# Table spot welder with two hand-guided guns

## Who needs it and why
- Sheet-metal job shops that weld cabinets, doors and machine covers in small batches.
- The work is too large or heavy to carry to a fixed welder. It should lie still while the worker leads a gun to each spot.
- These shops lose money when a machine stands, so wear parts must come from ordinary stock.

## Work and welds
- Flat work surface of at least 1.8 x 0.9 m, 500 to 700 mm above the floor, for 300 kg of work. Sheets may overhang at the front and both sides.
- At least one gun reaches every point of it.
- One gun welds the floor of an open box 350 mm deep and lifts clear of its rim: 2.2 kN at the cap.
- The other welds under a turned-in flange 50 mm wide and 150 mm above the table: 1.5 kN with the cap at the table.
- Up to 13,000 A at 7 % duty. Only the gun in use carries current.
- The sheet's lower face stays fit to be seen.

## Handling and safety
- A gun moves sideways with 40 N at most and stays where it is left.
- An emergency stop at each gun. Nothing restarts by itself.

## Site and interfaces
- Indoor workshop with weld spatter.
- Floor space 2.2 x 2.2 m without the guns' swing; 4 m of clear height; 2.2 t at most.
- Three-phase 200 V, 100 A; air at 0.5 MPa; cooling water at 3 bar, 16 L/min.
- Electrode caps to ISO 5821, 13 mm.

## Making and price
- 40 machines a year, middle price: cost matters, but uptime matters more.
- The maker is a steel fabricator with a machine shop. There is no money for casting patterns or injection tools, and the mill can't take a welded frame as large as the table.

---

## What the welds ask of the structure

The cap presses down, so the arm is pushed up. The vertical gun's tip can stand 900 + 960 + 55 = 1,915 mm from its shoulder: 2.2 kN x 1.915 m = 4.2 kN m. The level gun reaches about 2.8 m at 1.5 kN, which is again 4.2 kN m. A worker who pulls with 150 N against an end stop at that reach adds 420 N m about the upright axis.

In heat, 13,000 A at 7 % duty equals 13,000 x √0.07 = 3,440 A steady.

## Keeping three sides of the table free

| Choice | Options | Verdict |
|---|---|---|
| Carrying the guns | Fixed C-frame | The worker would have to push 300 kg of work under it |
| | Portal over the table | A 100 x 150 x 6 beam over 2.2 m bends only 0.3 mm, but its posts block overhanging sheets |
| | **Two folding arms on a rear column** | Softer, but front and sides stay free |
| Lower electrode | Tongs round the work | Need a second arm under a sheet 0.9 m deep |
| | **Copper table** | Broad contact under every spot |
| Current | Transformer on each arm | 95 kg more to swing |
| | **One transformer in the pedestal, with a selector** | Longer cables, light arms |

The column stands behind the table. Its shoulder flanges face 45° outward, and each shoulder swings 150°. The elbows fold 135° either way. The left post can stand 837 to 2,080 mm from its shoulder.

## A table that is also an electrode

The plate is copper, 2,000 x 1,000 x 15 mm, with its top at 600 mm. It lies on 10 mm of phenolic and a 20 mm steel plate. Twelve M8 screws hold it from below in insulating sleeves. Their holes are 12 mm deep with flat floors, so 3 mm of copper stay unbroken above them. A soldered 8 mm copper tube cools it.

A 100 x 10 mm bar returns the current at 3.4 A/mm². The long riser in the column is 20 mm thick, at 1.7 A/mm², because its middle is too far from its cooled ends.

## Arms that bend before they break

The links are 100 x 150 x 6 mm tube. At 4.2 kN m the stress is about 38 MPa. Two such beams in line bend about 2.8 mm under 2.2 kN. With hinges, necks and brackets the estimate is 18 mm, still to be tested. This give sets the vertical gun's press stroke: 25 mm.

All four hinges are alike. Two 30208 taper roller bearings have their pressure points about 118 mm apart, so each carries 4.2 kN m / 0.118 m = 36 kN, against a static rating near 68 kN. The 40 mm pin bends between fork and bearing: 24.7 kN x 26 mm / 6,283 mm³ = 102 MPa, modest for 42CrMo4.

Two phenolic pads drag on each hub: 2 x 300 N x 47.5 mm x 0.4 is 11.4 N m. An arm 3 mm per metre out of level pulls with about 6 N m.

## Getting under a flange: the level gun

A post hangs from the left arm, and a nearly level gun rocks at its foot. A 100 mm cylinder on top pulls the gun's tail up by a link through the hollow spindle. The horn is 40 mm and the shank 25 mm, both in aged chromium copper with a yield of 380 MPa. The shank sees 193 N m / 1,508 mm³ = 128 MPa where it leaves the horn. It is bent by 72°, and the gun closes at 17.6° nose down, so the cap stands square on the table.

The cylinder only pulls. Vented, it lets the worker set the cap by hand. A soft-start valve holds back the full force until the cap stands. It would stand on a finger too, and the vertical press has no such valve, so each gun has a second trigger for the other hand. The level gun's is on the post's valve box, at least 340 mm from the one at the grip; the vertical gun's is on a strap beside the rod, 285 mm from the one at the ring. One hand can't span that. Both lie in series in the lead of the valve that closes the gun, so it closes only while both are held, whatever the foot switch says. A trigger tied down, or pressed with the elbow of the same arm, would cheat this. Guards and a two-hand relay that wants both pressed together are needed; neither is in the model yet, and they are to be validated with the stops.

## Getting into a box: the vertical gun

A 40 mm copper rod slides 500 mm through the right arm's end. A spring balancer carries 28 kg: rod, gun and half their cable. To weld, a spring-applied lock grips the rod at any height and a hollow piston drives the lock down. The gun turns on phenolic bushes, and two spring contact bands of 2,400 A each pass the current. Water runs down round an inner tube and back inside it.

| Motion | Needed | Available |
|---|---|---|
| Level gun's cylinder | 1,500 N x 494 / 227 = 3,260 N | 3,680 N |
| Vertical press | 2,200 N | π/4 x (100² - 60²) x 0.5 = 2,510 N |
| Rod lock | 2,510 N | 10 kN |
| Arm drag | 6 N m | 11.4 N m |

## Forty a year without tooling

| Pieces | Material | Process and what it asks |
|---|---|---|
| Base, column, brackets, links | S235 | Sawn tube and laser-cut plate, welded; bolted joints on brackets and arms faced afterwards |
| Covers, cabinet, hood | DC01 | Laser and brake, 2 mm |
| Hub barrels | S235 | Turned, welded in, then bored |
| Hinge pins, post spindle | 42CrMo4 | Turned, bearing seats ground |
| Table plate | Copper | Routed and tapped from below |
| Gun conductors | Copper | Turned, milled, slit; clamped or screwed, as soft solder would creep and brazing would soften the aged copper |
| Insulators, drag pads | Phenolic | Turned, milled, sawn or cut from sheet |
| Press barrel and cap | 6061-T6 | Turned |
| Press piston | Acetal | Turned; also insulates the live lock |
| Grip | PA12 | Printed |
| Elbow bumpers | NBR | Pressed in a simple mould |

The base can't go on the mill, so the column is to be set plumb on shims, which are still to be drawn.

## Bought parts, cables and hoses

Transformer, inverter, cylinders, rod lock, balancer, bearings, seals, valves and switchgear are bought. Water-cooled cables arch over the shoulders and rest on plates above the left shoulder and both elbows. The left cable makes a free loop over the gun's cylinder, which takes the post's turn. Two pins limit that turn to 245°, so the cables between them never reach the beam.

Four water circuits, for transformer with inverter, table and each gun, each have a cock and a flow switch. A selector under the hood closes one gun's contact at a time; each contact has its own 63 mm cylinder, and one valve serves both.

## Assembly and service

Weld, face, bore and paint the steelwork. Fit transformer and table, then column, riser, selector and cabinet. Hang the inner links and set their drag. Build both outer arms aside: push the post's spindle up into its housing and pin the level gun; push the vertical gun's rod up through its press. Then hang the arms at the elbows. Cables and covers come last. Caps twist off while the adapter is held by its flats. Hatches open the pedestal and column.

## Check against the brief

- **Work surface:** met in size, 2.0 x 1.0 m at 600 mm; front and sides are free. How flat it lies on the unmilled frame is to be measured, and any gap shimmed under the phenolic.
- **300 kg of work:** to be tested; 20 mm of steel and four ribs carry the overhanging ends.
- **Reach:** to be tested; the link lengths cover the four corners and the rear middle, but arms and cables must also clear each other.
- **Box 350 mm deep:** met by the gun itself. The handle's hub stays 418 mm above the cap, and the cap lifts 477 mm above the table. The trigger cable's loop hangs about 360 mm above the cap; 10 mm lower, it could touch the rim, so it needs a clip to hold it up. Whether so short a loop follows the whole lift is to be tested.
- **Flange at 150 mm:** met. Within 50 mm of the cap the closed gun is 117 mm high. Some 0.8 m behind the cap, hoses hang about 140 mm above the table and can brush a second flange there, so they must be tied higher.
- **2.2 kN:** to be tested; the press gives 2.51 kN, which leaves 310 N for friction.
- **1.5 kN at the table:** to be tested; 1.69 kN before friction and an estimated 1.6 after, only 7 % in hand. If that falls short, the cylinder must grow to 125 mm. With the gun fully open, 186 mm up, it is 1.49 kN before friction, so high work gets less.
- **13,000 A, one gun live:** to be tested. The transformer is rated for the current, but heating is open. One 5/2 valve, piped crosswise to both of the selector's cylinders, opens one contact as it closes the other; with a valve for each, only the timer board would keep the second contact from closing.
- **Visible face:** to be tested on thin sheet.
- **40 N, stays put:** missed near full reach, otherwise to be tested. One hinge asks 11.4 N m / 0.66 m = 17 N at the vertical gun's shortest reach, but a nearly straight arm resists being pushed inward. To go straight in, the elbow must turn, and the shoulder about half as far. Where the elbow stands less than 1.5 x 11.4 N m / 40 N = 0.43 m off the line from shoulder to gun, that push takes more than 40 N; the buyer must say whether a gun may be that stiff there.
- **Stops:** one at each gun, on a two-channel relay with manual reset; to be validated.
- **Spatter:** to be tested; the cabinet has a gasket, but hoses and leads at the guns hang bare and must get sleeves.
- **Floor:** met, 2.00 x 1.96 m without the loose foot switch.
- **Height:** met; the raised rod's cable arches to 3.4 m at most.
- **Mass:** estimated at 1.74 t, perhaps 1.9 t when weighed; both are under 2.2 t.
- **Supplies:** 82 A steady and 14 L/min are within the limits. The pulse draws about 310 A: the buyer must say whether the 100 A supply bears that. The breaker's behaviour is to be tested, and so is whether 3 bar drives 4 L/min through the level gun's 3 mm water tube.
- **ISO 5821 caps:** met, on a 1:10 taper.
- **Stock wear parts:** met for caps, bearings, seals and the bought cylinders; missed for bushes, drag pads, elbow bumpers, the rod's key and rubber buffers, tip adapters, selector contacts and the vertical gun's press piston, which are made to drawing. A spare set of these comes with each machine; the buyer must say whether that will do in place of stock.
- **Price:** not costed.

The main trade-off is the soft arm. As it gives 18 mm at 1.9 m, the vertical gun's cap, 1.46 m below it, is pushed about 18 x 1.46 / 1.9 = 14 mm outward, which a portal would avoid. That can drag the sheet and mark its visible face, so it stays open: hinges, necks and brackets must be made stiffer before release.

design.py (build123d, millimetres) builds the pieces and their assembly, and ends with product, the parts list, where each made piece names the folder of its shop programs. Its other words: bodies: what moves as one, the first standing still; joins: how the copies of a body hold; joints: a tree, each at 0 in the pose drawn; stops: copies that meet at the end of a range; loops: pins that close a linkage; cables: drawn only; order: each copy with the way it comes from, and how far; show: about six seconds of the product at work; beside: lies by the product; bends: pressed aside as the other moves; carries: the load of its use; yearly: how many are made in a year; spec: the ratings, loads, sizes and flows of such a product; drives: what moves each axis; tools: tool points with their payload. Part 1 of 6:

FILE: design.py
"""Table spot welder: a copper table, a column and two folding arms, with a rocking H gun on the left and a vertical V gun on the right."""

from functools import cache
from math import asin, atan2, cos, degrees, hypot, pi, radians, sin, sqrt, tan

from build123d import *


UP, DOWN, RIGHT, LEFT, BACK, FRONT = (0, 0, 1), (0, 0, -1), (1, 0, 0), (-1, 0, 0), (0, 1, 0), (0, -1, 0)
BOTH = (-1, 1)

# Standard sizes
CLEAR = {4: 4.5, 5: 5.5, 6: 6.6, 8: 9, 10: 11, 12: 13.5, 16: 17.5}  # ISO 273 medium
G18, G14, G12 = (9.728, 0.907), (13.157, 1.337), (20.955, 1.814)  # ISO 228 pipe threads: diameter, pitch
FINE = 1.5  # pitch of all metric fine threads
SHEET, SHEET_R = 2, 2  # covers and boxes: thickness, inside bend radius
SWITCH_HOLE = 22.3  # IEC 60947-5-1 panel hole
CLINCH_HOLE = 5.4  # self-clinching nut M4
FACED = 2  # milled off a bolted face after welding
SAW_D, SLIT = 125, 2  # slitting saw for the clamps
BUSH_PRESS = 0.06  # a phenolic bush's interference; its bore is turned larger by as much, as it closes when pressed in

# Table
TABLE_L, TABLE_W, TABLE_T, TABLE_TOP = 2000, 1000, 15, 600
INSULATOR_T, BACKING_T, BACKING_INSET = 10, 20, 5
TABLE_UNDER = TABLE_TOP - TABLE_T
BACKING_TOP = TABLE_UNDER - INSULATOR_T
FRAME_TOP = BACKING_TOP - BACKING_T
TABLE_SCREWS = [(x, y) for x in (-800, -350, 350, 800) for y in (-445, 0, 445)]
TABLE_TAP_DEPTH, SLEEVE_D, SLEEVE_RIM = 12, 12, 7
EDGE_T, EDGE_Z = 5, (558, 597)
EDGE_SCREWS = [(x, TABLE_UNDER - INSULATOR_T / 2) for x in (-980, -305, 305, 980)]
COOLER_D, COOLER_WALL, COOLER_R, COOLER_DROP = 8, 1, 32, 120
COOLER_PATH = [(450, 300), (-700, 300), (-700, 100), (700, 100), (700, -100), (-700, -100), (-700, -300), (450, -300)]
COOLER_END = TABLE_UNDER - COOLER_D / 2 - COOLER_DROP
RETURN_WINDOW, RETURN_SCREWS, RETURN_WASHER_T = (0, 228, 130, 104), [(k * 32, 212) for k in (-1, 0, 1)], 2

# Base
LEG, LEG_WALL, LEG_X, LEG_Y = 80, 8, 570, 370
FOOT_Z, PLATE = 40, 20
LEG_BOTTOM = FOOT_Z + PLATE
BASE_X, BASE_Y = LEG_X + LEG / 2, LEG_Y + LEG / 2
RAIL_H, RAIL_WALL, TUBE_R = 100, 6, 12
LOW_RAIL_Z, TOP_RAIL_Z, CROSS_RAIL_X = 150, FRAME_TOP - RAIL_H / 2, 190
LONG_RAIL, SHORT_RAIL = 2 * LEG_X - LEG, 2 * LEG_Y - LEG
RIB_L, RIB_ROOT, RIB_TIP, RIB_T = 370, 125, 25, 10
COVER_INSET, COVER_LAP = 22, 12  # a cover's screws from the leg's middle; its edge beyond them
COVER_X, COVER_Y = LEG_X - COVER_INSET, LEG_Y - COVER_INSET
COVER_BOTTOM, COVER_SEAM, NOTCH_Z, NOTCH_X, PANEL_TOP = 100, 366, 433, 333, 470
COVER_ROWS, PANEL_ROWS = (125, 240, 345), (385, 415)
SIDE_ROWS = (COVER_ROWS[0], PANEL_ROWS[1])
SELECTORS = [(82 * (k - 1.5), 406) for k in range(4)]
PEDAL_AT = (200, -520, 0)

# Pedestal
PEDESTAL_X, PEDESTAL_END, DECK_TOP, PEDESTAL_T = 305, 1410, 440, 10
PEDESTAL_NOSE = (30, 230, 550)  # level part, foot of the slope, height
SIDE_WINDOW, BACK_WINDOW = (1040, 245, 600, 250), (0, 222, 340, 324)
SIDE_HATCH_SCREWS = [(SIDE_WINDOW[0] + s * 315, SIDE_WINDOW[1] + k * 140) for s in BOTH for k in BOTH]
BACK_HATCH_SCREWS = [(s * 185, z) for s in BOTH for z in (130, 370)]
REAR_FEET = [(s * 265, 1110) for s in BOTH]
LIFT_BAR_L, LIFT_BAR_H, LIFT_HOLE, LIFT_HOLE_X = 690, 95, 44, 302
MANIFOLD, MANIFOLD_L, MANIFOLD_X = 40, 230, 225
MANIFOLD_END = PEDESTAL_END + PEDESTAL_T  # flush with the back plate's outside, where a spanner reaches the nipples
FRAME_EARTH_AT, UNION_L, UNION_GRIP = (-130, 1120), 40, 18
DEFLECTOR_D, DEFLECTOR_BORE, DEFLECTOR_BEVEL = 4, 3, 45  # the tube that leads the water into a cap
LEAD_HOLE, LEAD_HOLES = 14, (-20, 20)
COCK_H, FLOW_SWITCH_H, FLOW_LEAD = 45, 80, (-24, 0, 58)
MANIFOLD_PORTS, MANIFOLD_SCREWS, MANIFOLD_BORE = (45, 85, 125, 165), (200, 218), 180  # from the inlet

# Welding circuit
BUS_W, BUS_T, BUS_R, BUS_BOTTOM = 100, 10, 15, 235
RISER_T = 20  # too long to be cooled from its ends: 38 K warmer at full duty
TRANSFORMER_Y, TRANSFORMER_W, TRANSFORMER_TOP = (615, 1055), 300, 320
TRANSFORMER_SCREWS = [(s * 120, y) for s in BOTH for y in (TRANSFORMER_Y[0] + 3, TRANSFORMER_Y[1] - 3)]
BUS_BOLTS = [(s * 25, BUS_BOTTOM + 35) for s in BOTH]
RISER_BOTTOM, SHUNT_T, SHUNT_BOW, SHUNT_SLOT, BUS_WASHER_T = 450, 12, 1110, 14, 3
SHUNT_BOLTS = [(x, RISER_BOTTOM + 35) for x, _ in BUS_BOLTS]
RETURN_PATH = [(TRANSFORMER_Y[0], BUS_BOTTOM), (TRANSFORMER_Y[0], 350), (275, 350), (275, TABLE_UNDER), (190, TABLE_UNDER)]
LUG_T, LUG_D, LUG_NECK, LUG_L, LUG_PORT = 16, 36, 45, 115, (58, 24)  # terminal of a water-cooled cable

# Column
COLUMN_X, COLUMN_FRONT, COLUMN_T = 215, 1000, 12
COLUMN_BACK, COLUMN_TOP = 1280, 2222
COLUMN_BOTTOM, COLUMN_MID = DECK_TOP + PLATE, (COLUMN_FRONT + COLUMN_BACK) / 2
COLUMN_FOOT_X, COLUMN_FOOT_END = 285, 1320
COLUMN_SCREWS = [(s * 252, COLUMN_MID + k * 110) for s in BOTH for k in (-1, 0, 1)]
SHAFT = (0, 1125, 340, 170)  # opening for the riser, cables and hoses
DIAPHRAGM_Z = 1900
INVERTER_WINDOW, COLUMN_WINDOW = (0, 1400, 244, 504), (0, 830, 300, 420)
INVERTER_SCREWS = [(s * 140, INVERTER_WINDOW[1] + k * 220) for s in BOTH for k in BOTH]
COLUMN_HATCH_SCREWS = [(s * 165, COLUMN_WINDOW[1] + k * 190) for s in BOTH for k in BOTH]
HOOD_BOTTOM, HOOD_TOP, HOOD_NOTCH = 2197, 2360, (1050, 1200, 2336)
HOOD_FRONT_SCREWS, HOOD_BACK_SCREWS = [(s * 137, 2320) for s in BOTH], [(s * 137, 2209) for s in BOTH]
PAD_W, PAD_H, PAD_T, BRACKET_FOOT_T = 250, 270, 38, 23
PAD_SCREWS = [(k * 90, s * 110) for k in (-1, 0, 1) for s in BOTH]
CLEAT_Z, CLEAT_L, CLEAT_H, CLEAT_PAD_T, CLEAT_SCREWS = 700, 150, 40, 20, [(s * 63, 0) for s in BOTH]  # the riser's support, behind the hatch
CLEAT_SLOT, CLEAT_Y = (BUS_W + 2, RISER_T + 0.5), TRANSFORMER_Y[1] + RISER_T / 2  # wide, thick; the riser's middle
CLEAT_T = CLEAT_Y - COLUMN_FRONT - COLUMN_T - CLEAT_PAD_T

# Gun selector under the hood
SELECTOR_X, SELECTOR_Z, CONTACT_GAP = 120, 50, 5
STAND_L, STAND_T, STAND_H, STAND_SCREW_X = 380, 40, 110, 170
RECEIVER_L, RECEIVER_H, RECEIVER_T, RECEIVER_SCREW_X = 300, 70, 15, 72
RECEIVER_Z = COLUMN_TOP + SELECTOR_Z + 10
RISER_BOLTS = [(s * 25, RECEIVER_Z + 10) for s in BOTH]
RISER_TOP = RECEIVER_Z + RECEIVER_H / 2
CONTACT_W, CONTACT_H, CONTACT_T, CARRIER_T, CARRIER_SCREWS = 60, 60, 40, 25, [(s * 19, -19) for s in BOTH]
CONTACT_Y = COLUMN_FRONT + STAND_T + RECEIVER_T + CONTACT_GAP
SHORT_CYLINDER, SHORT_CYLINDER_L, SHORT_CYLINDER_ROD, SHORT_CYLINDER_TG = 75.5, 59, 8, 56.5  # ISO 21287, bore 63
ANGLE_Y = CONTACT_Y + CONTACT_T + CARRIER_T + SHORT_CYLINDER_ROD + SHORT_CYLINDER_L
ANGLE_L, ANGLE_W, ANGLE_H, ANGLE_T = 320, 60, 100, 10
ANGLE_SCREWS = [(x, ANGLE_Y + 38) for x in (-SELECTOR_X, 0, SELECTOR_X)]
SELECTOR_VALVE = (-26, 1136)  # piped crosswise to both cylinders: it opens one contact as it closes the other
TOP_WINDOW, TOP_HOLES, TOP_HOLE = (0, 1082, 150, 64), [(s * 175, 1140) for s in BOTH], 32
VALVE_SCREWS, VALVE_H, VALVE_PORTS = [(s * 10, -12) for s in BOTH], 24, (-20, 0, 20)

# Control cabinet
CABINET_W, CABINET_FRONT, CABINET_Z = 210, 1030, (685, 1220)
CABINET_BACK, CABINET_GAP, CHASSIS_T = 1450, 10, 6
CABINET_SCREWS = [(y, z) for y in (1110, 1245) for z in (715, 1190)]
CABINET_PORT, CABINET_PORT_D = (1150, 940), 70
CABINET_INLETS = [(58, 1350, 40), (133, 1090, 16)]  # out from the column, y, thread of the gland
EARTH_AT = [(1410, 770), (1420, 990), (1104, 880), (1104, 830)]  # mains, cabinet, inverter, frame
EARTH_WASHER_T = 0.7  # DIN 6798 A
CABINET_STUD, DOOR_STUD = (105, 990), (1390, 1040)  # earth studs: out from the column and z; y and z
FUSE_AT, FUSE_SCREWS, TOGGLE = (1367.5, 1030), [(s * 36, 0) for s in BOTH], (9, 90)
DOOR_SCREWS = (1090, 1390)
GASKET_W, GASKET_T, GASKET_FITTED, DOOR_LIP = 10, 5, 3.5, 24
CABINET_EDGE = SHEET + GASKET_FITTED - CABINET_W
TOUCH_AT, TOUCH_SIZE, TOUCH_CUT, TOUCH_SCREWS = (1170, 1110), (152, 110), (119, 93), [(s * 69, k * 40) for s in BOTH for k in BOTH]  # on the door
RELAY_AT, RELAY_SCREWS = (1350, 1186), [(s * 56, 0) for s in BOTH]
BUTTON_PLATE, BUTTON_AT = (130, 255), (-325, 955)
BUTTONS = [(s * 28, k * 86) for k in (1, 0, -1) for s in BOTH]
BREAKER_AT, CONTACTOR_AT, SUPPLY_AT, BOARD_AT = (1350, 880), (1235, 830), (1345, 1110), (1172, 1087)
BREAKER_SCREWS, CONTACTOR_SCREWS, SUPPLY_SCREWS = [(0, s * 70) for s in BOTH], [(s * 36, 0) for s in BOTH], [(s * 74, 0) for s in BOTH]
BOARD_W, BOARD_H, BOARD_T, BOARD_LIFT = 150, 170, 1.6, 10
BOARD_SCREWS = [(k * 69, s * 79) for s in BOTH for k in (-1, 0, 1)]
BOARD_PLUGS = {"supply": (-52, 76), "safety": (-24, 76), "panel": (20, 76), "contactor": (-67, 64), "inverter": (-67, 44), "H arm": (-67, 8), "V arm": (-67, -36), "selector valve": (-48, -76), "pedal": (-20, -76),
               "flow": (15, -76), "pressure": (40, -76), "thermostat": (67, -50), "selectors": (67, -18), "buttons": (67, 24)}

# Air units on the column's right side
AIR_Y, REGULATOR_Z, FILTER_Z, AIR_PORT = 1070, (1026, 968), 640, (1170, 860)
AIR_SCREWS, AIR_PORT_D = [(36, 0), (58, 0)], 50

# Arms
ARM_Z, BEAM_W, BEAM_H, BEAM_WALL = 2055, 100, 150, 6
INNER_L, H_OUTER_L, V_OUTER_L = 900, 1180, 960
H_SHOULDER_AT, V_SHOULDER_AT, BRACKET_ANGLE = (-445, 690), (445, 965), 45
H_SHOULDER, H_ELBOW, H_SWIVEL, H_ROCK = -39, 117.5, 102.5, 15
V_SHOULDER, V_ELBOW, V_TURN = 15, -110, -40
BEAM_START, BEAM_END, CAP_T = 76, 100, 5  # the inner beam's ends from its two axes
FORK_W, FORK_L = 124, 170
PIN_D, PIN_HEAD_D, PIN_HEAD_T, PIN_PCD = 40, 96, 12, 70
BARREL_D, BARREL_HALF = 112, 71.5
DRAG_AT, DRAG_PAD, DRAG_BORE, DRAG_PLUG = [(0, s * 47.5) for s in BOTH], (14.3, 10), 14.5, (16, 8)  # pads that drag on the barrel
DISC, DISCS, DISC_STACK = (14, 7.2, 0.8), 5, 5.1  # DIN 2093 A 14; the stack is 5.5 high when free
HINGE_BEARING = dict(d=40, D=80, T=19.75, B=18, C=16, rollers=17, angle=14)  # ISO 355 30208
POST_BEARING = dict(d=50, D=90, T=21.75, B=20, C=17, rollers=20, angle=16)  # ISO 355 30210
HINGE_SEAL, POST_SEAL = (60, 80, 8), (70, 90, 10)  # DIN 3760
HINGE_NUT, POST_NUT = (40, 58, 9), (50, 70, 11)  # DIN 981 KM8, KM10
SEAT_PLAY, HOUSING_FIT, RELIEF = 0.017, 0.02, 3.2  # a bearing slides on its g6 shaft, where a nut clamps it, and is tight in its N7 housing
SEAL_GAP = 2  # between a seal and its bearing
HINGE_CONE = BARREL_HALF - HINGE_SEAL[2] - SEAL_GAP
HINGE_CUP = HINGE_CONE - HINGE_BEARING["T"]
FORK_OUT = BEAM_H / 2 + PLATE
SHOULDER_NECK, ELBOW_NECK = 133, 188  # from the axis to the flange's face
HUB_FLANGE_W, HUB_FLANGE_H, FLANGE_T = 160, 144, 18
HUB_RIB_T, HUB_WEB_H, HUB_RIB_W = 12, 100, 100
SHOULDER_WAIST, ELBOW_WAIST = 76, 56  # a rib's width at the barrel
SHOULDER_WEB_ANGLE, ELBOW_WEB_ANGLE = 32, 21  # where the neck's two side webs meet the barrel
FACE_W, FACE_T, FLANGE_H = 170, 23, 196
FLANGE_SCREWS = [(s * 64, k * 50) for s in BOTH for k in (-1, 0, 1)]
FLANGE_DOWELS = [(-64, 25), (64, -25)]
BRACKET_W, BRACKET_H, BRACKET_WALL, BRACKET_END = 120, 160, 8, 1260
BRACKET_X = COLUMN_X + PAD_T + BRACKET_FOOT_T + BRACKET_W / 2
BRACKET_SET_BACK = (SHOULDER_NECK + FACE_T) * sin(radians(BRACKET_ANGLE))
SHOULDER_SWING, ELBOW_SWING = 75, 135
BUFFER_D, BUFFER_CORE, BUFFER_H, BUFFER_THREAD, BUFFER_AT = 50, 24, 25, 16, (105, 36)
STOP_SCREWS = [(-SHOULDER_NECK - FACE_T / 2, k * 60) for k in (-1, 0, 1)]
BUMPER_T, BUMPER_H, BUMPER_TOE, BUMPER_TOP, BUMPER_BACK = 10, 70, 5, 39, (212, 222, 250)
BUMPER_SCREWS, BUMPER_SLEEVE = [(236, s * 20) for s in BOTH], 8
REST_REACH = 125
REST_SCREWS, REST_W, REST_T, REST_LOW, REST_HIGH, SPACER_D, SPACER_WALL = (60, 100), 44, 12, 15, 90, 30, 8
OUTER_START = ELBOW_NECK + FLANGE_T

# H post; heights are from the floor
HOUSING_D, HOUSING_HALF = 128, 83
POST_CONE = HOUSING_HALF - POST_SEAL[2] - SEAL_GAP
POST_CUP = POST_CONE - POST_BEARING["T"]
COPE = 36  # the beam ends so far before the housing's axis
SPINDLE_D, SPINDLE_Z, SPINDLE_BORE, SPINDLE_TOP, SPINDLE_PILOT = 136, (1952, 1969), 34, 2177, 44
SPINDLE_PCD, STOP_PIN_Z, POST_BUFFER_R = 108, sum(SPINDLE_Z) / 2, 85
STOP_PIN_D, STOP_PIN_L, STOP_PAD = 12, 60, (38, 40, 12)
STOP_PINS, SWIVEL_BUFFER = (180, 270), (25, 20, 12)  # the cables hang between the two pins, and so never reach the beam; sleeve, core, thread
POST, POST_WALL, POST_R, POST_BOTTOM, POST_PLATE_T = 75, 5, 8, 1040, 15
POST_TOP = SPINDLE_Z[0] - POST_PLATE_T
GUSSET_W, GUSSET_T, GUSSET_LONG, GUSSET_SHORT = 28, 10, 260, 95
POST_NUT_Z = ARM_Z + HOUSING_HALF + 3
STOOL_Z, STOOL_D, STOOL_PLATE, STOOL_T = (POST_NUT_Z + POST_NUT[2], 2220), 80, 120, 15
CYLINDER, CYLINDER_L, CYLINDER_CAP, CYLINDER_TG, CYLINDER_COLLAR, CYLINDER_WH, CYLINDER_STROKE = 112, 238, 48, 89, 55, 51, 100  # ISO 15552, bore 100
CYLINDER_OUT = 30
CLEVIS_TOP, CLEVIS_D, CLEVIS_L, CLEVIS_PIN = STOOL_Z[1] - CYLINDER_WH - CYLINDER_OUT, 30, 90, 75
LINK_T, LINK_W, LINK_EYE, LINK_BUSH_D, LINK_PIN_D = 10, 20, 30, 20, 16  # its eye passes the spindle's bore
CLEVIS_SLOT = (LINK_T + 0.6, 30)  # wide, deep
HANGER_AT, HANGER_L = (-POST, -(POST + GUSSET_T) / 2, 1785), 85
LINER_T = 2
LOOP_REACH, LOOP_TOP = 330, 2640  # the cables rise so far before the post, and so high
VALVE_BOX_X, VALVE_BOX_Z, VALVE_BOX_SCREWS = (-140, -70), (1278, 1408), [(-85, 1358), (-85, 1388)]
BOX_BRACKET_Z, STOP_BUTTON_Z, POST_TRIGGER_Z = (1345, 1400), 1318, 1375
POST_VALVE_Z = 1240
PIVOT, PIVOT_D, PIVOT_BUSH_D, CHEEK_T, CHEEK_R = (215, 895), 20, 28, 10, 24
PIVOT_PLAY, PIVOT_PROUD = 0.5, 0.3  # beside each bush; the pin's shoulder beyond the cheek
APRON_X, APRON_Z, APRON_SCREWS = (-55, 110), (930, 1062), [(-10, 1050), (60, 1050)]

# H gun: x along the horn and z across it, from the pivot
GUN_BLOCK_X, GUN_BLOCK_Z, GUN_BLOCK_W = (-55, 90), (-102, 28), 50
GUN_BOLTS, GUN_LUG, GUN_LUG_ANGLE, GUN_PORT_X = [(38, s * 12) for s in BOTH], (-35, -58), 30, -8
GUN_DOWELS = [(-32, 0), (62, 0)]  # they pass the tail's 950 N m to the block
HORN_SCREWS, BLOCK_SLIT = [(48, -84), (74, -84)], (47, 37)  # the block clamps the horn; where the saw stops, and its depth
HORN_D, HORN_BORE, HORN_Z, HORN_X, HORN_SLEEVE = 40, 12, -48, (5, 414), 3
NOSE_D, NOSE_X, NOSE_PORT_X = 50, (317, 372), 346
SOCKET_X, NOSE_SLIT, SLIP, FERRULE = 334, 40, 0.1, (16, 2)  # the shank's socket; play of a clamped or soldered seat; the deflector's collar
SEAL_CORD, SEAL_DEPTH, SEAL_W = 2.5, 2, 3.4  # ISO 3601 O-rings for water
HORN_RING, HORN_RING_X, SHANK_RING, SHANK_RING_X = 39.5, 14, 24.5, 359
SHANK_LEAD, SHANK_OUTLET, SHANK_SINK = 1, 7, 9  # the shank's chamfers, its cross hole and that hole's countersink
HORN_GROOVE_D = HORN_D + 2 * SEAL_DEPTH
CLAMP_D, CLAMP_T, CLAMP_LUG, CLAMP_W, CLAMP_SCREW_X = 64, 20, 48, 30, -36
CLAMP_PIN_X = 26
SHANK_D, SHANK_WALL, SHANK_R, SHANK_BEND, SHANK_LEGS = 25, 8, 50, 72, (160, 18)
SHANK_X, SHANK_BORE = SOCKET_X + FERRULE[1], SHANK_D - 2 * SHANK_WALL
TIP_D, TIP_L, TAPER_D, TAPER, ADAPTER_L, TIP_GAP = 13, 18, 10, 0.1, 14, 2  # ISO 5821 cap on a 1:10 taper
ADAPTER_D, ADAPTER_FLATS, ADAPTER_THREAD, ADAPTER_SPIGOT, CAP_DEPTH = 16, (13, 10), 12, 13, 10
TIP_REACH = ADAPTER_L + TIP_GAP + TIP_L
DEFLECTOR_END = ADAPTER_L + TIP_GAP + CAP_DEPTH - 1  # it is bevelled, so that the cap can never shut it
DEFLECTOR_MITRE = DEFLECTOR_D / 2 * tan(radians(DEFLECTOR_BEVEL)) - DEFLECTOR_END
TAIL_T, LINK_AT, CROSS_BAR, CROSS_BAR_AT = 8, (-230, -25), 30, (-403, -48)
STEM_T, GRIP_AT, GRIP_SLOPE, GRIP_L, GRIP_D, TANG = 12, (-430, 36), 30, 150, 34, (100, 20)
TRIGGER_SCREWS, H_TRIGGER_Z = [(s * 17, 0) for s in BOTH], 18

# V head: x from the rod's axis toward the link's end, heights from the floor
V_NOSE, END_PLATE_T, END_PLATE_TOP = 75, 6, 2290
BEAM_UNDER, BEAM_TOP = ARM_Z - BEAM_H / 2, ARM_Z + BEAM_H / 2
GUIDE_D, GUIDE_FLANGE_D, GUIDE_FLANGE_T, GUIDE_CAP_T, GUIDE_PCD = 70, 116, 15, 10, 94
GUIDE_BUSH, SEAT_D, SEAT_T = (44, 40), 146, 13
GUIDE_Z = (BEAM_UNDER - GUIDE_FLANGE_T, BEAM_TOP + SEAT_T)
KEY_T, KEY_W, KEYWAY_W, KEYWAY_DEPTH, KEY_SCREWS = 10, 9.6, 10, 4, [(s * 11, -37) for s in BOTH]
GUIDE_UNDER = GUIDE_Z[0] - GUIDE_CAP_T
KEY_Z = GUIDE_UNDER - KEY_T
TOP_BUFFER_D, TOP_BUFFER_T, TOP_BUFFER_OPEN = 66, 25, 14  # open toward the key
PRESS_D, PRESS_BORE, PRESS_ROD, PRESS_STROKE, PRESS_PCD = 136, 100, 60, 25, 118  # 2.5 kN at 0.5 MPa; the arm gives 18 at most
PRESS_FLOOR, PISTON_H, PRESS_SPIGOT, PRESS_CAP_T = 44, 28, 10, 23
PRESS_LIP, PISTON_STEP = (2.5, 6), 5
PRESS_ROOF = PRESS_FLOOR + PISTON_H + PRESS_STROKE
PRESS_H = PRESS_ROOF + PRESS_SPIGOT
CORD, GROOVE_DEPTH, GROOVE_W, ROD_RING, BORE_RING = 3.5, 2.9, 4.8, 59, 94  # ISO 3601 O-rings
LOCK_Z, LOCK_D, LOCK_L, LOCK_THREAD, ROD_BUFFER_T = 2302, 100, 115, (55, 15), 5
HEAD_COVER_W, HEAD_COVER_L, HEAD_COVER_Z = 190, 158, (2135, 2410)
HEAD_COVER_SCREWS = [(s * 32, z) for s in BOTH for z in (2230, 2272)]
ROD_D, ROD_GROUND, ROD_BORE, ROD_THREAD = 40, 39.95, 20, 24  # ground to f8 for the lock
LIFT_DOWN, LIFT_UP = 145, 355  # the cap can go 23 under the table's top, so that the press keeps its whole stroke with a dressed cap or a tilted arm
SPIGOT_L = 27
SWIVEL_D, SWIVEL_Z, RETAINER_D, RETAINER_T, RETAINER_PCD = 84, (1195, 1323), 134, 12, 68
SWIVEL_BODY, SWIVEL_STEP, NECK_D = 44, (56, 62), 45
TAB_ANGLE, TAB_W, TAB_R = -40, 50, 100  # the retainer's tab carries the trigger
STOP_TAB_ANGLE, STOP_TAB_W, RING_STOP_R, RING_STOP_SCREWS = -140, 60, 80, [(s * 22, 0) for s in BOTH]  # a second tab carries the stop button
STRAP_Y, STRAP_T, STRAP_W, STRAP_H, STRAP_SCREWS, STRAP_TRIGGER_H = (46, 65), 4, 30, 300, [(s * 9, 58) for s in BOTH], 270  # heights are from the retainer's top
ROD_Z = (SWIVEL_Z[1], LOCK_Z + LOCK_L + ROD_BUFFER_T + LIFT_DOWN)
ROD_SLEEVE_TOP = GUIDE_UNDER - TOP_BUFFER_T - LIFT_UP
KEYWAY_Z = (KEY_Z - LIFT_UP - 20, GUIDE_UNDER + LIFT_DOWN + PRESS_STROKE + 10)  # centres of its round ends, which the key never reaches
ROD_HEAD_D, ROD_HEAD_H, ROD_HEAD_FLAT, ROD_INLET_Z = 70, 60, 28, 20
JOURNAL_D, JOURNAL_TOP, COLLAR_D, COLLAR_T, THRUST_T = 28, 117, 50, 10, 2  # heights in the swivel are from its underside
SWIVEL_BORE, LOWER_BUSH_TOP, UPPER_BUSH_Z, BAND_Z, BAND_W = 32, 28, (68.5, 105), (28, 48), 20
SWIVEL_LAND, SWIVEL_RING, SWIVEL_RING_Z = 28.5, 24, 111
HOLDER_D, HOLDER_BORE, V_BLOCK_Z, V_BLOCK_X, V_BLOCK_W, TIP_OFFSET = 40, 14, (756, 836), (-25, 75), 45, 55
SUPPLY_Z, RETURN_Z, PASSAGE_D = 42, 22, 7  # the two water passages in the electrode block
CHAMBER_D, CHAMBER_Z, FUNNEL_D = 18, SUPPLY_Z - 4, 15.5  # the funnel in its floor is wider than the holder's bore
RETURN_TUBE_D, RETURN_TUBE_WALL, RETURN_TUBE_Z = 8, 1, (V_BLOCK_Z[0] + RETURN_Z + 5, ROD_Z[1] + ROD_HEAD_H - 16)
RING_WALL, RING_ARC = 2, 179.95  # two halves, welded and dressed
RING_R, RING_D, RING_Z, SPIDER_T, RING_HUB_Z, RING_HUB_SCREW_Z, V_TRIGGER_R = 128, 20, 1170, 8, 1140, 1152, 86
MAST, MAST_WALL, MAST_R, MAST_X, MAST_H, JIB_T = 40, 4, 6, 330, 440, 10
BALANCER_AT, BALANCER_D, BALANCER_EYE, ROPE_X = (625, 2325), 200, 2490, 700
ROPE_D, SHEAVE_D, SHEAVE_DROP = 3, 60, 40.5
ROPE_HOLES, PULLEY_R, PULLEY_SCREWS = (760, 867), (SHEAVE_D + ROPE_D) / 2, [(0, s * 26) for s in BOTH]  # along the link; to the rope's middle
ROPE_EYE = (-49.5, 0)  # the rope hangs plumb, as near to the rod as the swivel lets it
PULLEY_X, PULLEY_TAB = ROPE_EYE[0] - PULLEY_R, (107, 72)
CABLE_LUG_X, CABLE_LUG_Y, CABLE_LUG = 420, 32, (40, 50, 6)
V_VALVES = [(480, s * 19) for s in BOTH]
SWITCH_BOX, SWITCH_BOX_X, SWITCH_BOX_TILT, SWITCH_BOX_DROP = (200, 80, 60), 650, 35, 100
SWITCH_HANGER_W, SWITCH_HANGER_T, SWITCH_HANGER_SCREWS, SWITCH_PITCH = 100, 4, [(s * 30, 12) for s in BOTH], 110


# ---------------------------------------------------------------- places


def at(origin, z=UP, x=None):
    return Location(Plane(origin, x_dir=x, z_dir=z))


def facing_front(y):
    return at((0, y, 0), FRONT, RIGHT)


def facing_right(x):
    return at((x, 0, 0), RIGHT, BACK)


def spots(frame, points, z=0, way=UP):
    """Places on a frame's plane, at height z, each with its own z along way."""
    return [frame * at((x, y, z), way, RIGHT) for x, y in points]


def circle(pcd, count, start=0):
    return [(pcd / 2 * cos(radians(start + 360 * k / count)), pcd / 2 * sin(radians(start + 360 * k / count))) for k in range(count)]


def square(pitch):
    return [(s * pitch / 2, k * pitch / 2) for s in BOTH for k in BOTH]


def shifted(points, by):
    return [(x + by[0], y + by[1]) for x, y in points]


def point(frame, x=0, y=0, z=0):
    return [round(v, 4) for v in (frame * Pos(x, y, z)).position]


def way(frame, direction):
    return [round(v, 7) for v in (frame * Pos(*direction)).position - frame.position]


WORLD, ABOUT, OVER = Location(), Rot(0, 0, 180), Rot(180, 0, 0)
H_BRACKET = Pos(*H_SHOULDER_AT, ARM_Z) * Rot(0, 0, 180 + BRACKET_ANGLE)
V_BRACKET = Pos(*V_SHOULDER_AT, ARM_Z) * Rot(0, 0, -BRACKET_ANGLE)
H_INNER, V_INNER = H_BRACKET * Rot(0, 0, H_SHOULDER), V_BRACKET * Rot(0, 0, V_SHOULDER)
H_OUTER = H_INNER * Pos(INNER_L, 0, 0) * Rot(0, 0, H_ELBOW)
V_OUTER = V_INNER * Pos(INNER_L, 0, 0) * Rot(0, 0, V_ELBOW)
HUBS = [H_BRACKET, V_BRACKET, H_OUTER * ABOUT, V_OUTER * ABOUT]  # the flange lies toward -x
NECKS = [SHOULDER_NECK] * 2 + [ELBOW_NECK] * 2
FLANGES = [hub * facing_right(-neck) for hub, neck in zip(HUBS, NECKS)]
FORKS = [H_INNER, V_INNER, *(link * Pos(INNER_L, 0, 0) * ABOUT for link in (H_INNER, V_INNER))]  # the beam lies toward +x
HOUSING = H_OUTER * Pos(H_OUTER_L, 0, 0)
H_POST = HOUSING * Rot(0, 0, H_SWIVEL) * Pos(0, 0, -ARM_Z)
H_CYLINDER = H_POST * at((0, 0, STOOL_Z[1]), DOWN, FRONT)
H_GUN = H_POST * Pos(PIVOT[0], 0, PIVOT[1]) * Rot(0, H_ROCK, 0)
LINK_TOP, LINK_FOOT = Vector(point(H_POST, 0, 0, CLEVIS_TOP - CLEVIS_PIN)), Vector(point(H_GUN, LINK_AT[0], 0, LINK_AT[1]))
LINK_L = (LINK_TOP - LINK_FOOT).length
H_LINK = at(LINK_TOP, way(H_POST, BACK), LINK_FOOT - LINK_TOP)
H_SHANK = H_GUN * Pos(SHANK_X, 0, HORN_Z)
SHANK_END = Pos(SHANK_LEGS[0], 0, -SHANK_R) * Rot(0, SHANK_BEND, 0) * Pos(SHANK_LEGS[1], 0, SHANK_R) * Rot(0, -90, 0)
H_TIP = H_SHANK * SHANK_END
H_HORN = H_GUN * at((0, 0, HORN_Z), RIGHT, BACK)
SOFT_START = H_CYLINDER * at((0, CYLINDER / 2, -CYLINDER_CAP / 2), BACK, RIGHT)
H_GRIP = H_GUN * Pos(GRIP_AT[0], 0, GRIP_AT[1]) * Rot(0, -90 - GRIP_SLOPE, 0)
H_TRIGGER = H_GUN * at((CROSS_BAR_AT[0], -STEM_T / 2, H_TRIGGER_Z), FRONT, UP)
POST_VALVE = H_POST * at((-POST / 2, 0, POST_VALVE_Z), LEFT, UP)
STOP_BUTTON = H_POST * at((VALVE_BOX_X[0], 0, STOP_BUTTON_Z), LEFT, FRONT)
POST_TRIGGER = H_POST * at((VALVE_BOX_X[0], 0, POST_TRIGGER_Z), LEFT, FRONT)
V_LINK = V_OUTER * Pos(0, 0, -ARM_Z)
V_HEAD = V_LINK * Pos(V_OUTER_L, 0, 0)
V_PRESS = V_HEAD * Pos(0, 0, GUIDE_Z[1])
V_GUN = V_HEAD * Rot(0, 0, V_TURN)
V_TIP = V_GUN * Pos(TIP_OFFSET, 0, V_BLOCK_Z[0])
V_TRIGGER = V_HEAD * Rot(0, 0, TAB_ANGLE) * at((V_TRIGGER_R, 0, SWIVEL_Z[0]), UP, BACK)  # it does not turn with the ring
SWIVEL = V_HEAD * Pos(0, 0, SWIVEL_Z[0])
RING_STOP = SWIVEL * Rot(0, 0, STOP_TAB_ANGLE) * at((RING_STOP_R, 0, 0), UP, BACK)
STRAP_TRIGGER = SWIVEL * at((0, STRAP_Y[0] + STRAP_T, STRAP_TRIGGER_H), BACK, UP)
SWITCH_HANGER = V_LINK * Pos(SWITCH_BOX_X, 0, BEAM_UNDER)
SWITCH_FACE = SWITCH_HANGER * Pos(0, BEAM_W / 2 - SWITCH_HANGER_T, -SWITCH_BOX_DROP) * Rot(-90 - SWITCH_BOX_TILT, 0, 0) * Pos(0, SWITCH_BOX[1] / 2, SWITCH_BOX[2] + 5)
PADS = [at((s * COLUMN_X, COLUMN_MID, ARM_Z), (s, 0, 0), (0, s, 0)) for s in BOTH]
CONTACTS = [at((s * SELECTOR_X, CONTACT_Y, COLUMN_TOP + SELECTOR_Z), FRONT, RIGHT) for s in BOTH]
CHASSIS_X = -COLUMN_X - SHEET - CABINET_GAP - CHASSIS_T
BREAKER, CONTACTOR, FUSES, SUPPLY, RELAY, BOARD = (at((CHASSIS_X, y, z), LEFT, FRONT) for y, z in (BREAKER_AT, CONTACTOR_AT, FUSE_AT, SUPPLY_AT, RELAY_AT, BOARD_AT))
DOOR_X = -COLUMN_X - CABINET_W
TOUCH_PANEL = at((DOOR_X, *TOUCH_AT), LEFT, FRONT)
HANDLE_AT = (BREAKER_AT[0], BREAKER_AT[1] + TOGGLE[0])
EARTH_SCREWS = [*spots(facing_right(CHASSIS_X), EARTH_AT, 0, DOWN), Pos(*FRAME_EARTH_AT, LEG_BOTTOM)]
EARTH_STUDS = [at((-COLUMN_X - CABINET_STUD[0], CABINET_BACK, CABINET_STUD[1]), FRONT), at((DOOR_X, *DOOR_STUD), RIGHT)]
BUTTON_FACE = facing_front(CABINET_FRONT) * Pos(*BUTTON_AT)
BASE_FACE = facing_front(-BASE_Y)
MANIFOLDS = [at((s * MANIFOLD_X, MANIFOLD_END, LEG_BOTTOM + MANIFOLD / 2), FRONT, RIGHT) for s in BOTH]
COCKS, FLOW_SWITCHES = ([place * at((0, MANIFOLD / 2, z), BACK, (s, 0, 0)) for z in MANIFOLD_PORTS] for s, place in zip(BOTH, MANIFOLDS))  # on the supply; on the return
AIR_UNITS = [at((COLUMN_X, AIR_Y, z), RIGHT, BACK) for z in (*REGULATOR_Z, FILTER_Z)]
VALVES = [Pos(*SELECTOR_VALVE, COLUMN_TOP), POST_VALVE, *(V_LINK * Pos(x, y, BEAM_TOP) for x, y in V_VALVES)]
LUGS = [
    *(at((s * SELECTOR_X, CONTACT_Y + CONTACT_T / 2, COLUMN_TOP + SELECTOR_Z + CONTACT_H / 2), UP, (s, 0, 0)) for s in BOTH),
    H_GUN * at((GUN_LUG[0], -GUN_BLOCK_W / 2, GUN_LUG[1]), FRONT, LEFT) * Rot(0, 0, GUN_LUG_ANGLE),
    V_HEAD * at((0, ROD_HEAD_FLAT, ROD_Z[1] + ROD_HEAD_H / 2), BACK, UP),
]
SELECTOR_PLACES = [*spots(BASE_FACE, SELECTORS, SHEET + 1), SWITCH_FACE * Pos(-SWITCH_PITCH / 2, 0, 1), SWITCH_FACE * Pos(SWITCH_PITCH / 2, 0, 0)]
BUTTON_PLACES = spots(BUTTON_FACE, BUTTONS, SHEET)
CONTACT_BLOCKS = [
    *(place * Pos(0, 0, -SHEET - 1) for place in SELECTOR_PLACES[:5]), SELECTOR_PLACES[5] * Pos(0, 0, -SHEET),
    *(place * Pos(0, 0, -2 * SHEET) for place in BUTTON_PLACES), STOP_BUTTON * Pos(0, 0, -SHEET),
]
FITTINGS = [
    *(place * Pos(0, 0, COCK_H) for place in COCKS), *(place * Pos(0, 0, FLOW_SWITCH_H) for place in FLOW_SWITCHES),
    H_HORN * at((NOSE_D / 2, 0, NOSE_PORT_X), RIGHT), H_GUN * at((GUN_PORT_X, GUN_BLOCK_W / 2, HORN_Z), BACK),
    V_HEAD * Pos(0, 0, ROD_Z[1] + ROD_HEAD_H), V_HEAD * at((-ROD_HEAD_D / 2, 0, ROD_Z[1] + ROD_INLET_Z), LEFT),
]
PRESS_PORTS = (PRESS_FLOOR + PISTON_STEP / 2, PRESS_ROOF - PISTON_STEP / 2)
GLANDS = [at((-COLUMN_X - out, y, CABINET_Z[0]), DOWN) for out, y, _ in CABINET_INLETS]
FEET = [*((s * LEG_X, k * LEG_Y) for s in BOTH for k in BOTH), *REAR_FEET]


# ---------------------------------------------------------------- features


def peg(points, d, length, along=UP, mode=Mode.ADD):
    """Cylinders that start at the points."""
    with Locations(*[at(p, along) for p in points]):
        Cylinder(d / 2, length, align=(Align.CENTER, Align.CENTER, Align.MIN), mode=mode)


def drill(points, d, depth, along=UP):
    peg(points, d, depth, along, Mode.SUBTRACT)


def block(x0, x1, y0, y1, z0, z1, mode=Mode.ADD):
    with Locations(((x0 + x1) / 2, (y0 + y1) / 2, (z0 + z1) / 2)):
        Box(abs(x1 - x0), abs(y1 - y0), abs(z1 - z0), mode=mode)


def rectangle(x0, x1, y0, y1, r=0, mode=Mode.ADD):
    with Locations(((x0 + x1) / 2, (y0 + y1) / 2)):
        RectangleRounded(x1 - x0, y1 - y0, r, mode=mode) if r else Rectangle(x1 - x0, y1 - y0, mode=mode)


def window(x, y, w, h, r=15):
    rectangle(x - w / 2, x + w / 2, y - h / 2, y + h / 2, r, Mode.SUBTRACT)


def holes(points, d):
    with Locations(*points):
        Circle(d / 2, mode=Mode.SUBTRACT)


def outline(*corners):
    """A polygon in the sketch; a third number rounds that corner."""
    with BuildSketch() as shape:
        Polygon(*[c[:2] for c in corners], align=None)
        for x, y, r in (c for c in corners if len(c) == 3):
            fillet(shape.vertices().sort_by_distance((x, y, 0))[0], r)
    face = shape.sketch.face()
    return face if face.normal_at().Z > 0 else -face


def section(*corners):
    """Half of a turned piece, as (diameter, z); a third number chamfers that corner."""
    with BuildSketch(Plane.XZ) as half:
        Polygon(*[(c[0] / 2, c[1]) for c in corners], align=None)
        for d, z, size in (c for c in corners if len(c) == 3):
            chamfer(half.vertices().sort_by_distance((d / 2, z, 0))[0], size)
    return half.sketch


def seal_groove(d, root, z):
    """The corners of a water seal's groove, rising."""
    return [(d, z - SEAL_W / 2), (root, z - SEAL_W / 2), (root, z + SEAL_W / 2), (d, z + SEAL_W / 2)]


def bevel(end):
    """Slants the end of a deflector, whose longest side reaches DEFLECTOR_END under that place."""
    with Locations(end * Pos(0, 0, DEFLECTOR_MITRE) * Rot(0, DEFLECTOR_BEVEL, 0)):
        Box(3 * DEFLECTOR_D, 3 * DEFLECTOR_D, 3 * DEFLECTOR_D, align=(Align.CENTER, Align.CENTER, Align.MAX), mode=Mode.SUBTRACT)


def folded(plane, path, t=SHEET, r=SHEET_R):
    """The section of a bent sheet that lies left of the path."""
    path = [Vector(*p) for p in path]
    runs = [(b - a).normalized() for a, b in zip(path, path[1:])]
    sides = [Vector(-v.Y, v.X) for v in (runs[0], *runs, runs[-1])]
    other = [p + (a + b) * (t / (1 + a.dot(b))) for p, a, b in zip(path, sides, sides[1:])]
    radii = [(r + t, r) if a.cross(b).Z > 0 else (r, r + t) for a, b in zip(runs, runs[1:])]
    one, two = ([(p.X, p.Y, *rounding) for p, rounding in zip(line, [(), *((pair[k],) for pair in radii), ()])] for k, line in enumerate((path, other)))
    return plane * outline(*one, *reversed(two))


def box_section(w, h, wall, r=TUBE_R):
    with BuildSketch() as ring:
        RectangleRounded(w, h, r)
        RectangleRounded(w - 2 * wall, h - 2 * wall, r - wall, mode=Mode.SUBTRACT)
    return ring.sketch


def ring(outer, bore, length, edge=0):
    with BuildPart() as piece:
        Cylinder(outer / 2, length, align=(Align.CENTER, Align.CENTER, Align.MIN))
        drill([(0, 0, 0)], bore, length)
        if edge:
            chamfer(piece.edges().filter_by(GeomType.CIRCLE), edge)
    return piece.part


def flat_cover(x0, x1, y0, y1, screws):
    with BuildPart() as cover:
        with BuildSketch():
            rectangle(x0, x1, y0, y1, 3)
            holes(screws, CLEAR[6])
        extrude(amount=SHEET)
    return cover.part


# ---------------------------------------------------------------- base and table

FRONT_SCREWS = [(s * COVER_X, z) for s in BOTH for z in COVER_ROWS]
PANEL_SCREWS = [(s * COVER_X, z) for s in BOTH for z in PANEL_ROWS]
SIDE_SCREWS = [(s * COVER_Y, z) for s in BOTH for z in SIDE_ROWS]


def make_leg():
    """Its outer faces are +x and +y."""
    with BuildPart() as leg:
        extrude(box_section(LEG, LEG, LEG_WALL), FRAME_TOP - LEG_BOTTOM)
        rows = [z - LEG_BOTTOM for z in COVER_ROWS + PANEL_ROWS]
        drill([(LEG / 2, -COVER_INSET, z) for z in rows], 6, LEG_WALL + 1, LEFT)
        drill([(-COVER_INSET, LEG / 2, z) for z in rows], 6, LEG_WALL + 1, FRONT)
    return leg.part


def make_foot_plate():
    with BuildPart() as plate:
        with BuildSketch():
            RectangleRounded(LEG, LEG, TUBE_R)
            holes([(0, 0)], 20)
        extrude(amount=PLATE)
    return plate.part


def rail(length):
    with BuildPart() as tube:
        extrude(box_section(LEG, RAIL_H, RAIL_WALL), length / 2, both=True)
    return tube.part


def make_long_rail():
    return rail(LONG_RAIL)


def make_short_rail():
    return rail(SHORT_RAIL)


def make_table_rib():
    with BuildPart() as rib:
        extrude(outline((0, 0), (0, -RIB_ROOT), (RIB_L, -RIB_TIP, 10), (RIB_L, 0)), RIB_T)
    return rib.part


def make_backing_plate():
    with BuildPart() as plate:
        with BuildSketch():
            RectangleRounded(TABLE_L - 2 * BACKING_INSET, TABLE_W - 2 * BACKING_INSET, 5)
            window(*RETURN_WINDOW)
            holes(TABLE_SCREWS, SLEEVE_D + 0.5)
            holes([(COOLER_PATH[0][0] - 10, s * COOLER_PATH[0][1]) for s in BOTH], 50)
        extrude(amount=BACKING_T)
    return plate.part


def make_insulating_sheet():
    half = COOLER_D / 2 + 3
    with BuildPart() as sheet:
        with BuildSketch():
            Rectangle(TABLE_L, TABLE_W)
            add(folded(Plane.XY, [(x + dx, y + dy) for (x, y), (dx, dy) in zip(COOLER_PATH, [(half, half), (-half, half), (-half, -half), (-half, -half), (-half, half), (-half, half), (-half, -half), (half, -half)])], 2 * half, COOLER_R - half), mode=Mode.SUBTRACT)
            with Locations(*[(x + half, y) for x, y in (COOLER_PATH[0], COOLER_PATH[-1])]):
                Circle(half, mode=Mode.SUBTRACT)
            window(*RETURN_WINDOW)
            holes(TABLE_SCREWS, CLEAR[8])
        extrude(amount=INSULATOR_T)
        drill([(x, -TABLE_W / 2, z - BACKING_TOP) for x, z in EDGE_SCREWS], 5, 20, BACK)
    return sheet.part


def make_table_plate():
    """Its top is the lower electrode, so the tapped holes under it have flat floors."""
    with BuildPart() as plate:
        with BuildSketch():
            RectangleRounded(TABLE_L, TABLE_W, 3)
        extrude(amount=TABLE_T)
        drill(TABLE_SCREWS + RETURN_SCREWS, 8, TABLE_TAP_DEPTH)
    return plate.part


def make_cooling_tube():
    (x0, y0), (x1, y1) = COOLER_PATH[0], COOLER_PATH[-1]
    with BuildPart() as tube:
        with BuildLine():
            FilletPolyline((x0, y0, -COOLER_DROP), *[(x, y, 0) for x, y in COOLER_PATH], (x1, y1, -COOLER_DROP), radius=COOLER_R)
        with BuildSketch(Plane((x0, y0, -COOLER_DROP))):
            Circle(COOLER_D / 2)
            Circle(COOLER_D / 2 - COOLER_WALL, mode=Mode.SUBTRACT)
        sweep()
    return tube.part


def make_table_sleeve():
    with BuildPart() as sleeve:
        revolve(section((8.5, -SLEEVE_RIM), (22, -SLEEVE_RIM, 0.5), (22, 0), (SLEEVE_D, 0), (SLEEVE_D, BACKING_T - 0.5, 0.5), (8.5, BACKING_T - 0.5)), Axis.Z)
    return sleeve.part


def make_edge_strip():
    with BuildPart() as strip:
        with BuildSketch():
            rectangle(-TABLE_L / 2, TABLE_L / 2, *EDGE_Z, 3)
            holes(EDGE_SCREWS, CLEAR[5])
        extrude(amount=EDGE_T)
    return strip.part


def make_front_cover():
    return flat_cover(-COVER_X - COVER_LAP, COVER_X + COVER_LAP, COVER_BOTTOM, COVER_SEAM - 1, FRONT_SCREWS)


def make_switch_panel():
    with BuildPart() as panel:
        with BuildSketch():
            rectangle(-COVER_X - COVER_LAP, COVER_X + COVER_LAP, COVER_SEAM + 1, NOTCH_Z, 3)
            rectangle(-NOTCH_X, NOTCH_X, NOTCH_Z - 10, PANEL_TOP, 3)
            holes(PANEL_SCREWS, CLEAR[6])
            holes(SELECTORS, SWITCH_HOLE)
        extrude(amount=SHEET)
    return panel.part


def make_legend_plate():
    with BuildPart() as plate:
        with BuildSketch():
            rectangle(-19, 19, -19, 30, 2)
            holes([(0, 0)], SWITCH_HOLE)
        extrude(amount=1)
    return plate.part


def make_side_cover():
    return flat_cover(-COVER_Y - COVER_LAP, COVER_Y + COVER_LAP, COVER_BOTTOM, PANEL_TOP, SIDE_SCREWS)


def make_rear_cover():
    return flat_cover(PEDESTAL_X + PEDESTAL_T + 10, COVER_X + COVER_LAP, COVER_BOTTOM, PANEL_TOP, [(COVER_X, z) for z in SIDE_ROWS])


def make_pedestal_side():
    level, slope, top = PEDESTAL_NOSE
    with BuildPart() as side:
        with BuildSketch():
            add(outline((BASE_Y, FOOT_Z), (PEDESTAL_END, FOOT_Z), (PEDESTAL_END, DECK_TOP), (BASE_Y + slope, DECK_TOP, 40), (BASE_Y + level, top, 10), (BASE_Y, top)))
            window(*SIDE_WINDOW)
            holes(SIDE_HATCH_SCREWS, 6)
        extrude(amount=PEDESTAL_T)
    return side.part


def make_pedestal_floor():
    with BuildPart() as floor:
        with BuildSketch():
            rectangle(-PEDESTAL_X, PEDESTAL_X, BASE_Y, PEDESTAL_END)
            holes(REAR_FEET, 20)
            holes(TRANSFORMER_SCREWS, 12)
            holes([FRAME_EARTH_AT], 6)
            holes([(s * MANIFOLD_X, MANIFOLD_END - z) for s in BOTH for z in MANIFOLD_SCREWS], 8)
        extrude(amount=PLATE)
    return floor.part


def make_pedestal_deck():
    with BuildPart() as deck:
        with BuildSketch():
            rectangle(-PEDESTAL_X, PEDESTAL_X, BASE_Y, PEDESTAL_END)
            window(*SHAFT)
            holes(COLUMN_SCREWS, 16)
        extrude(amount=PLATE)
    return deck.part

def make_pedestal_back():
    with BuildPart() as back:
        with BuildSketch():
            rectangle(-PEDESTAL_X - PEDESTAL_T, PEDESTAL_X + PEDESTAL_T, FOOT_Z, DECK_TOP)
            window(*BACK_WINDOW, 8)
            holes(BACK_HATCH_SCREWS, 6)
            for s in BOTH:
                window(s * MANIFOLD_X, LEG_BOTTOM + MANIFOLD / 2, MANIFOLD + 4, MANIFOLD + 4, 3)
        extrude(amount=PEDESTAL_T)
    return back.part


def make_lifting_bar():
    with BuildPart() as bar:
        with BuildSketch():
            add(outline((-LIFT_BAR_L / 2, 0), (LIFT_BAR_L / 2, 0), (LIFT_BAR_L / 2, LIFT_BAR_H, 25), (-LIFT_BAR_L / 2, LIFT_BAR_H, 25)))
            holes([(s * LIFT_HOLE_X, LIFT_BAR_H / 2) for s in BOTH], LIFT_HOLE)
        extrude(amount=PLATE)
    return bar.part


def hatch(opening, screws):
    x, y, w, h = opening
    return flat_cover(x - w / 2 - 28, x + w / 2 + 28, y - h / 2 - 28, y + h / 2 + 28, screws)


def make_side_hatch():
    return hatch(SIDE_WINDOW, SIDE_HATCH_SCREWS)


def make_back_hatch():
    return flat_cover(-BACK_WINDOW[2] / 2 - 28, BACK_WINDOW[2] / 2 + 28, FOOT_Z + 5, DECK_TOP - 35, BACK_HATCH_SCREWS)


def make_manifold():
    with BuildPart() as bar:
        block(-MANIFOLD / 2, MANIFOLD / 2, -MANIFOLD / 2, MANIFOLD / 2, 0, MANIFOLD_L)
        drill([(0, 0, 0)], 16, MANIFOLD_BORE)
        drill([(0, 0, 0)], G12[0], 20)
        drill([(0, MANIFOLD / 2, z) for z in MANIFOLD_PORTS], G14[0], 11, FRONT)
        drill([(0, MANIFOLD / 2, z) for z in MANIFOLD_PORTS], 8, MANIFOLD / 2, FRONT)
        drill([(0, MANIFOLD / 2, z) for z in MANIFOLD_SCREWS], CLEAR[8], MANIFOLD, FRONT)
    return bar.part


def make_return_bar():
    with BuildPart() as bar:
        extrude(folded(Plane.YZ, RETURN_PATH, BUS_T, BUS_R), BUS_W / 2, both=True)
        drill([(x, TRANSFORMER_Y[0], z) for x, z in BUS_BOLTS], CLEAR[12], BUS_T, FRONT)
        drill([(x, y, TABLE_UNDER) for x, y in RETURN_SCREWS], CLEAR[8], BUS_T, DOWN)
    return bar.part


def make_riser_bar():
    with BuildPart() as bar:
        with BuildSketch():
            rectangle(-BUS_W / 2, BUS_W / 2, RISER_BOTTOM, RISER_TOP)
            holes(RISER_BOLTS, CLEAR[12])
            holes(SHUNT_BOLTS, 12)
        extrude(amount=RISER_T)
    return bar.part


def make_riser_cleat():
    """Two of them close round the riser. They keep the weld current from pulling it to the steel column, and let it slide as it warms."""
    w, t = CLEAT_SLOT
    with BuildPart() as cleat:
        block(-CLEAT_L / 2, CLEAT_L / 2, -CLEAT_H / 2, CLEAT_H / 2, -CLEAT_T, 0)
        block(-w / 2, w / 2, -CLEAT_H / 2, CLEAT_H / 2, -t / 2, 0, Mode.SUBTRACT)
        drill([(x, y, 0) for x, y in CLEAT_SCREWS], CLEAR[8], CLEAT_T, DOWN)
    return cleat.part


# ---------------------------------------------------------------- column


def make_column_foot():
    with BuildPart() as foot:
        with BuildSketch():
            rectangle(-COLUMN_FOOT_X, COLUMN_FOOT_X, COLUMN_FRONT, COLUMN_FOOT_END, 10)
            window(*SHAFT)
            holes(COLUMN_SCREWS, CLEAR[16])
        extrude(amount=PLATE)
    return foot.part
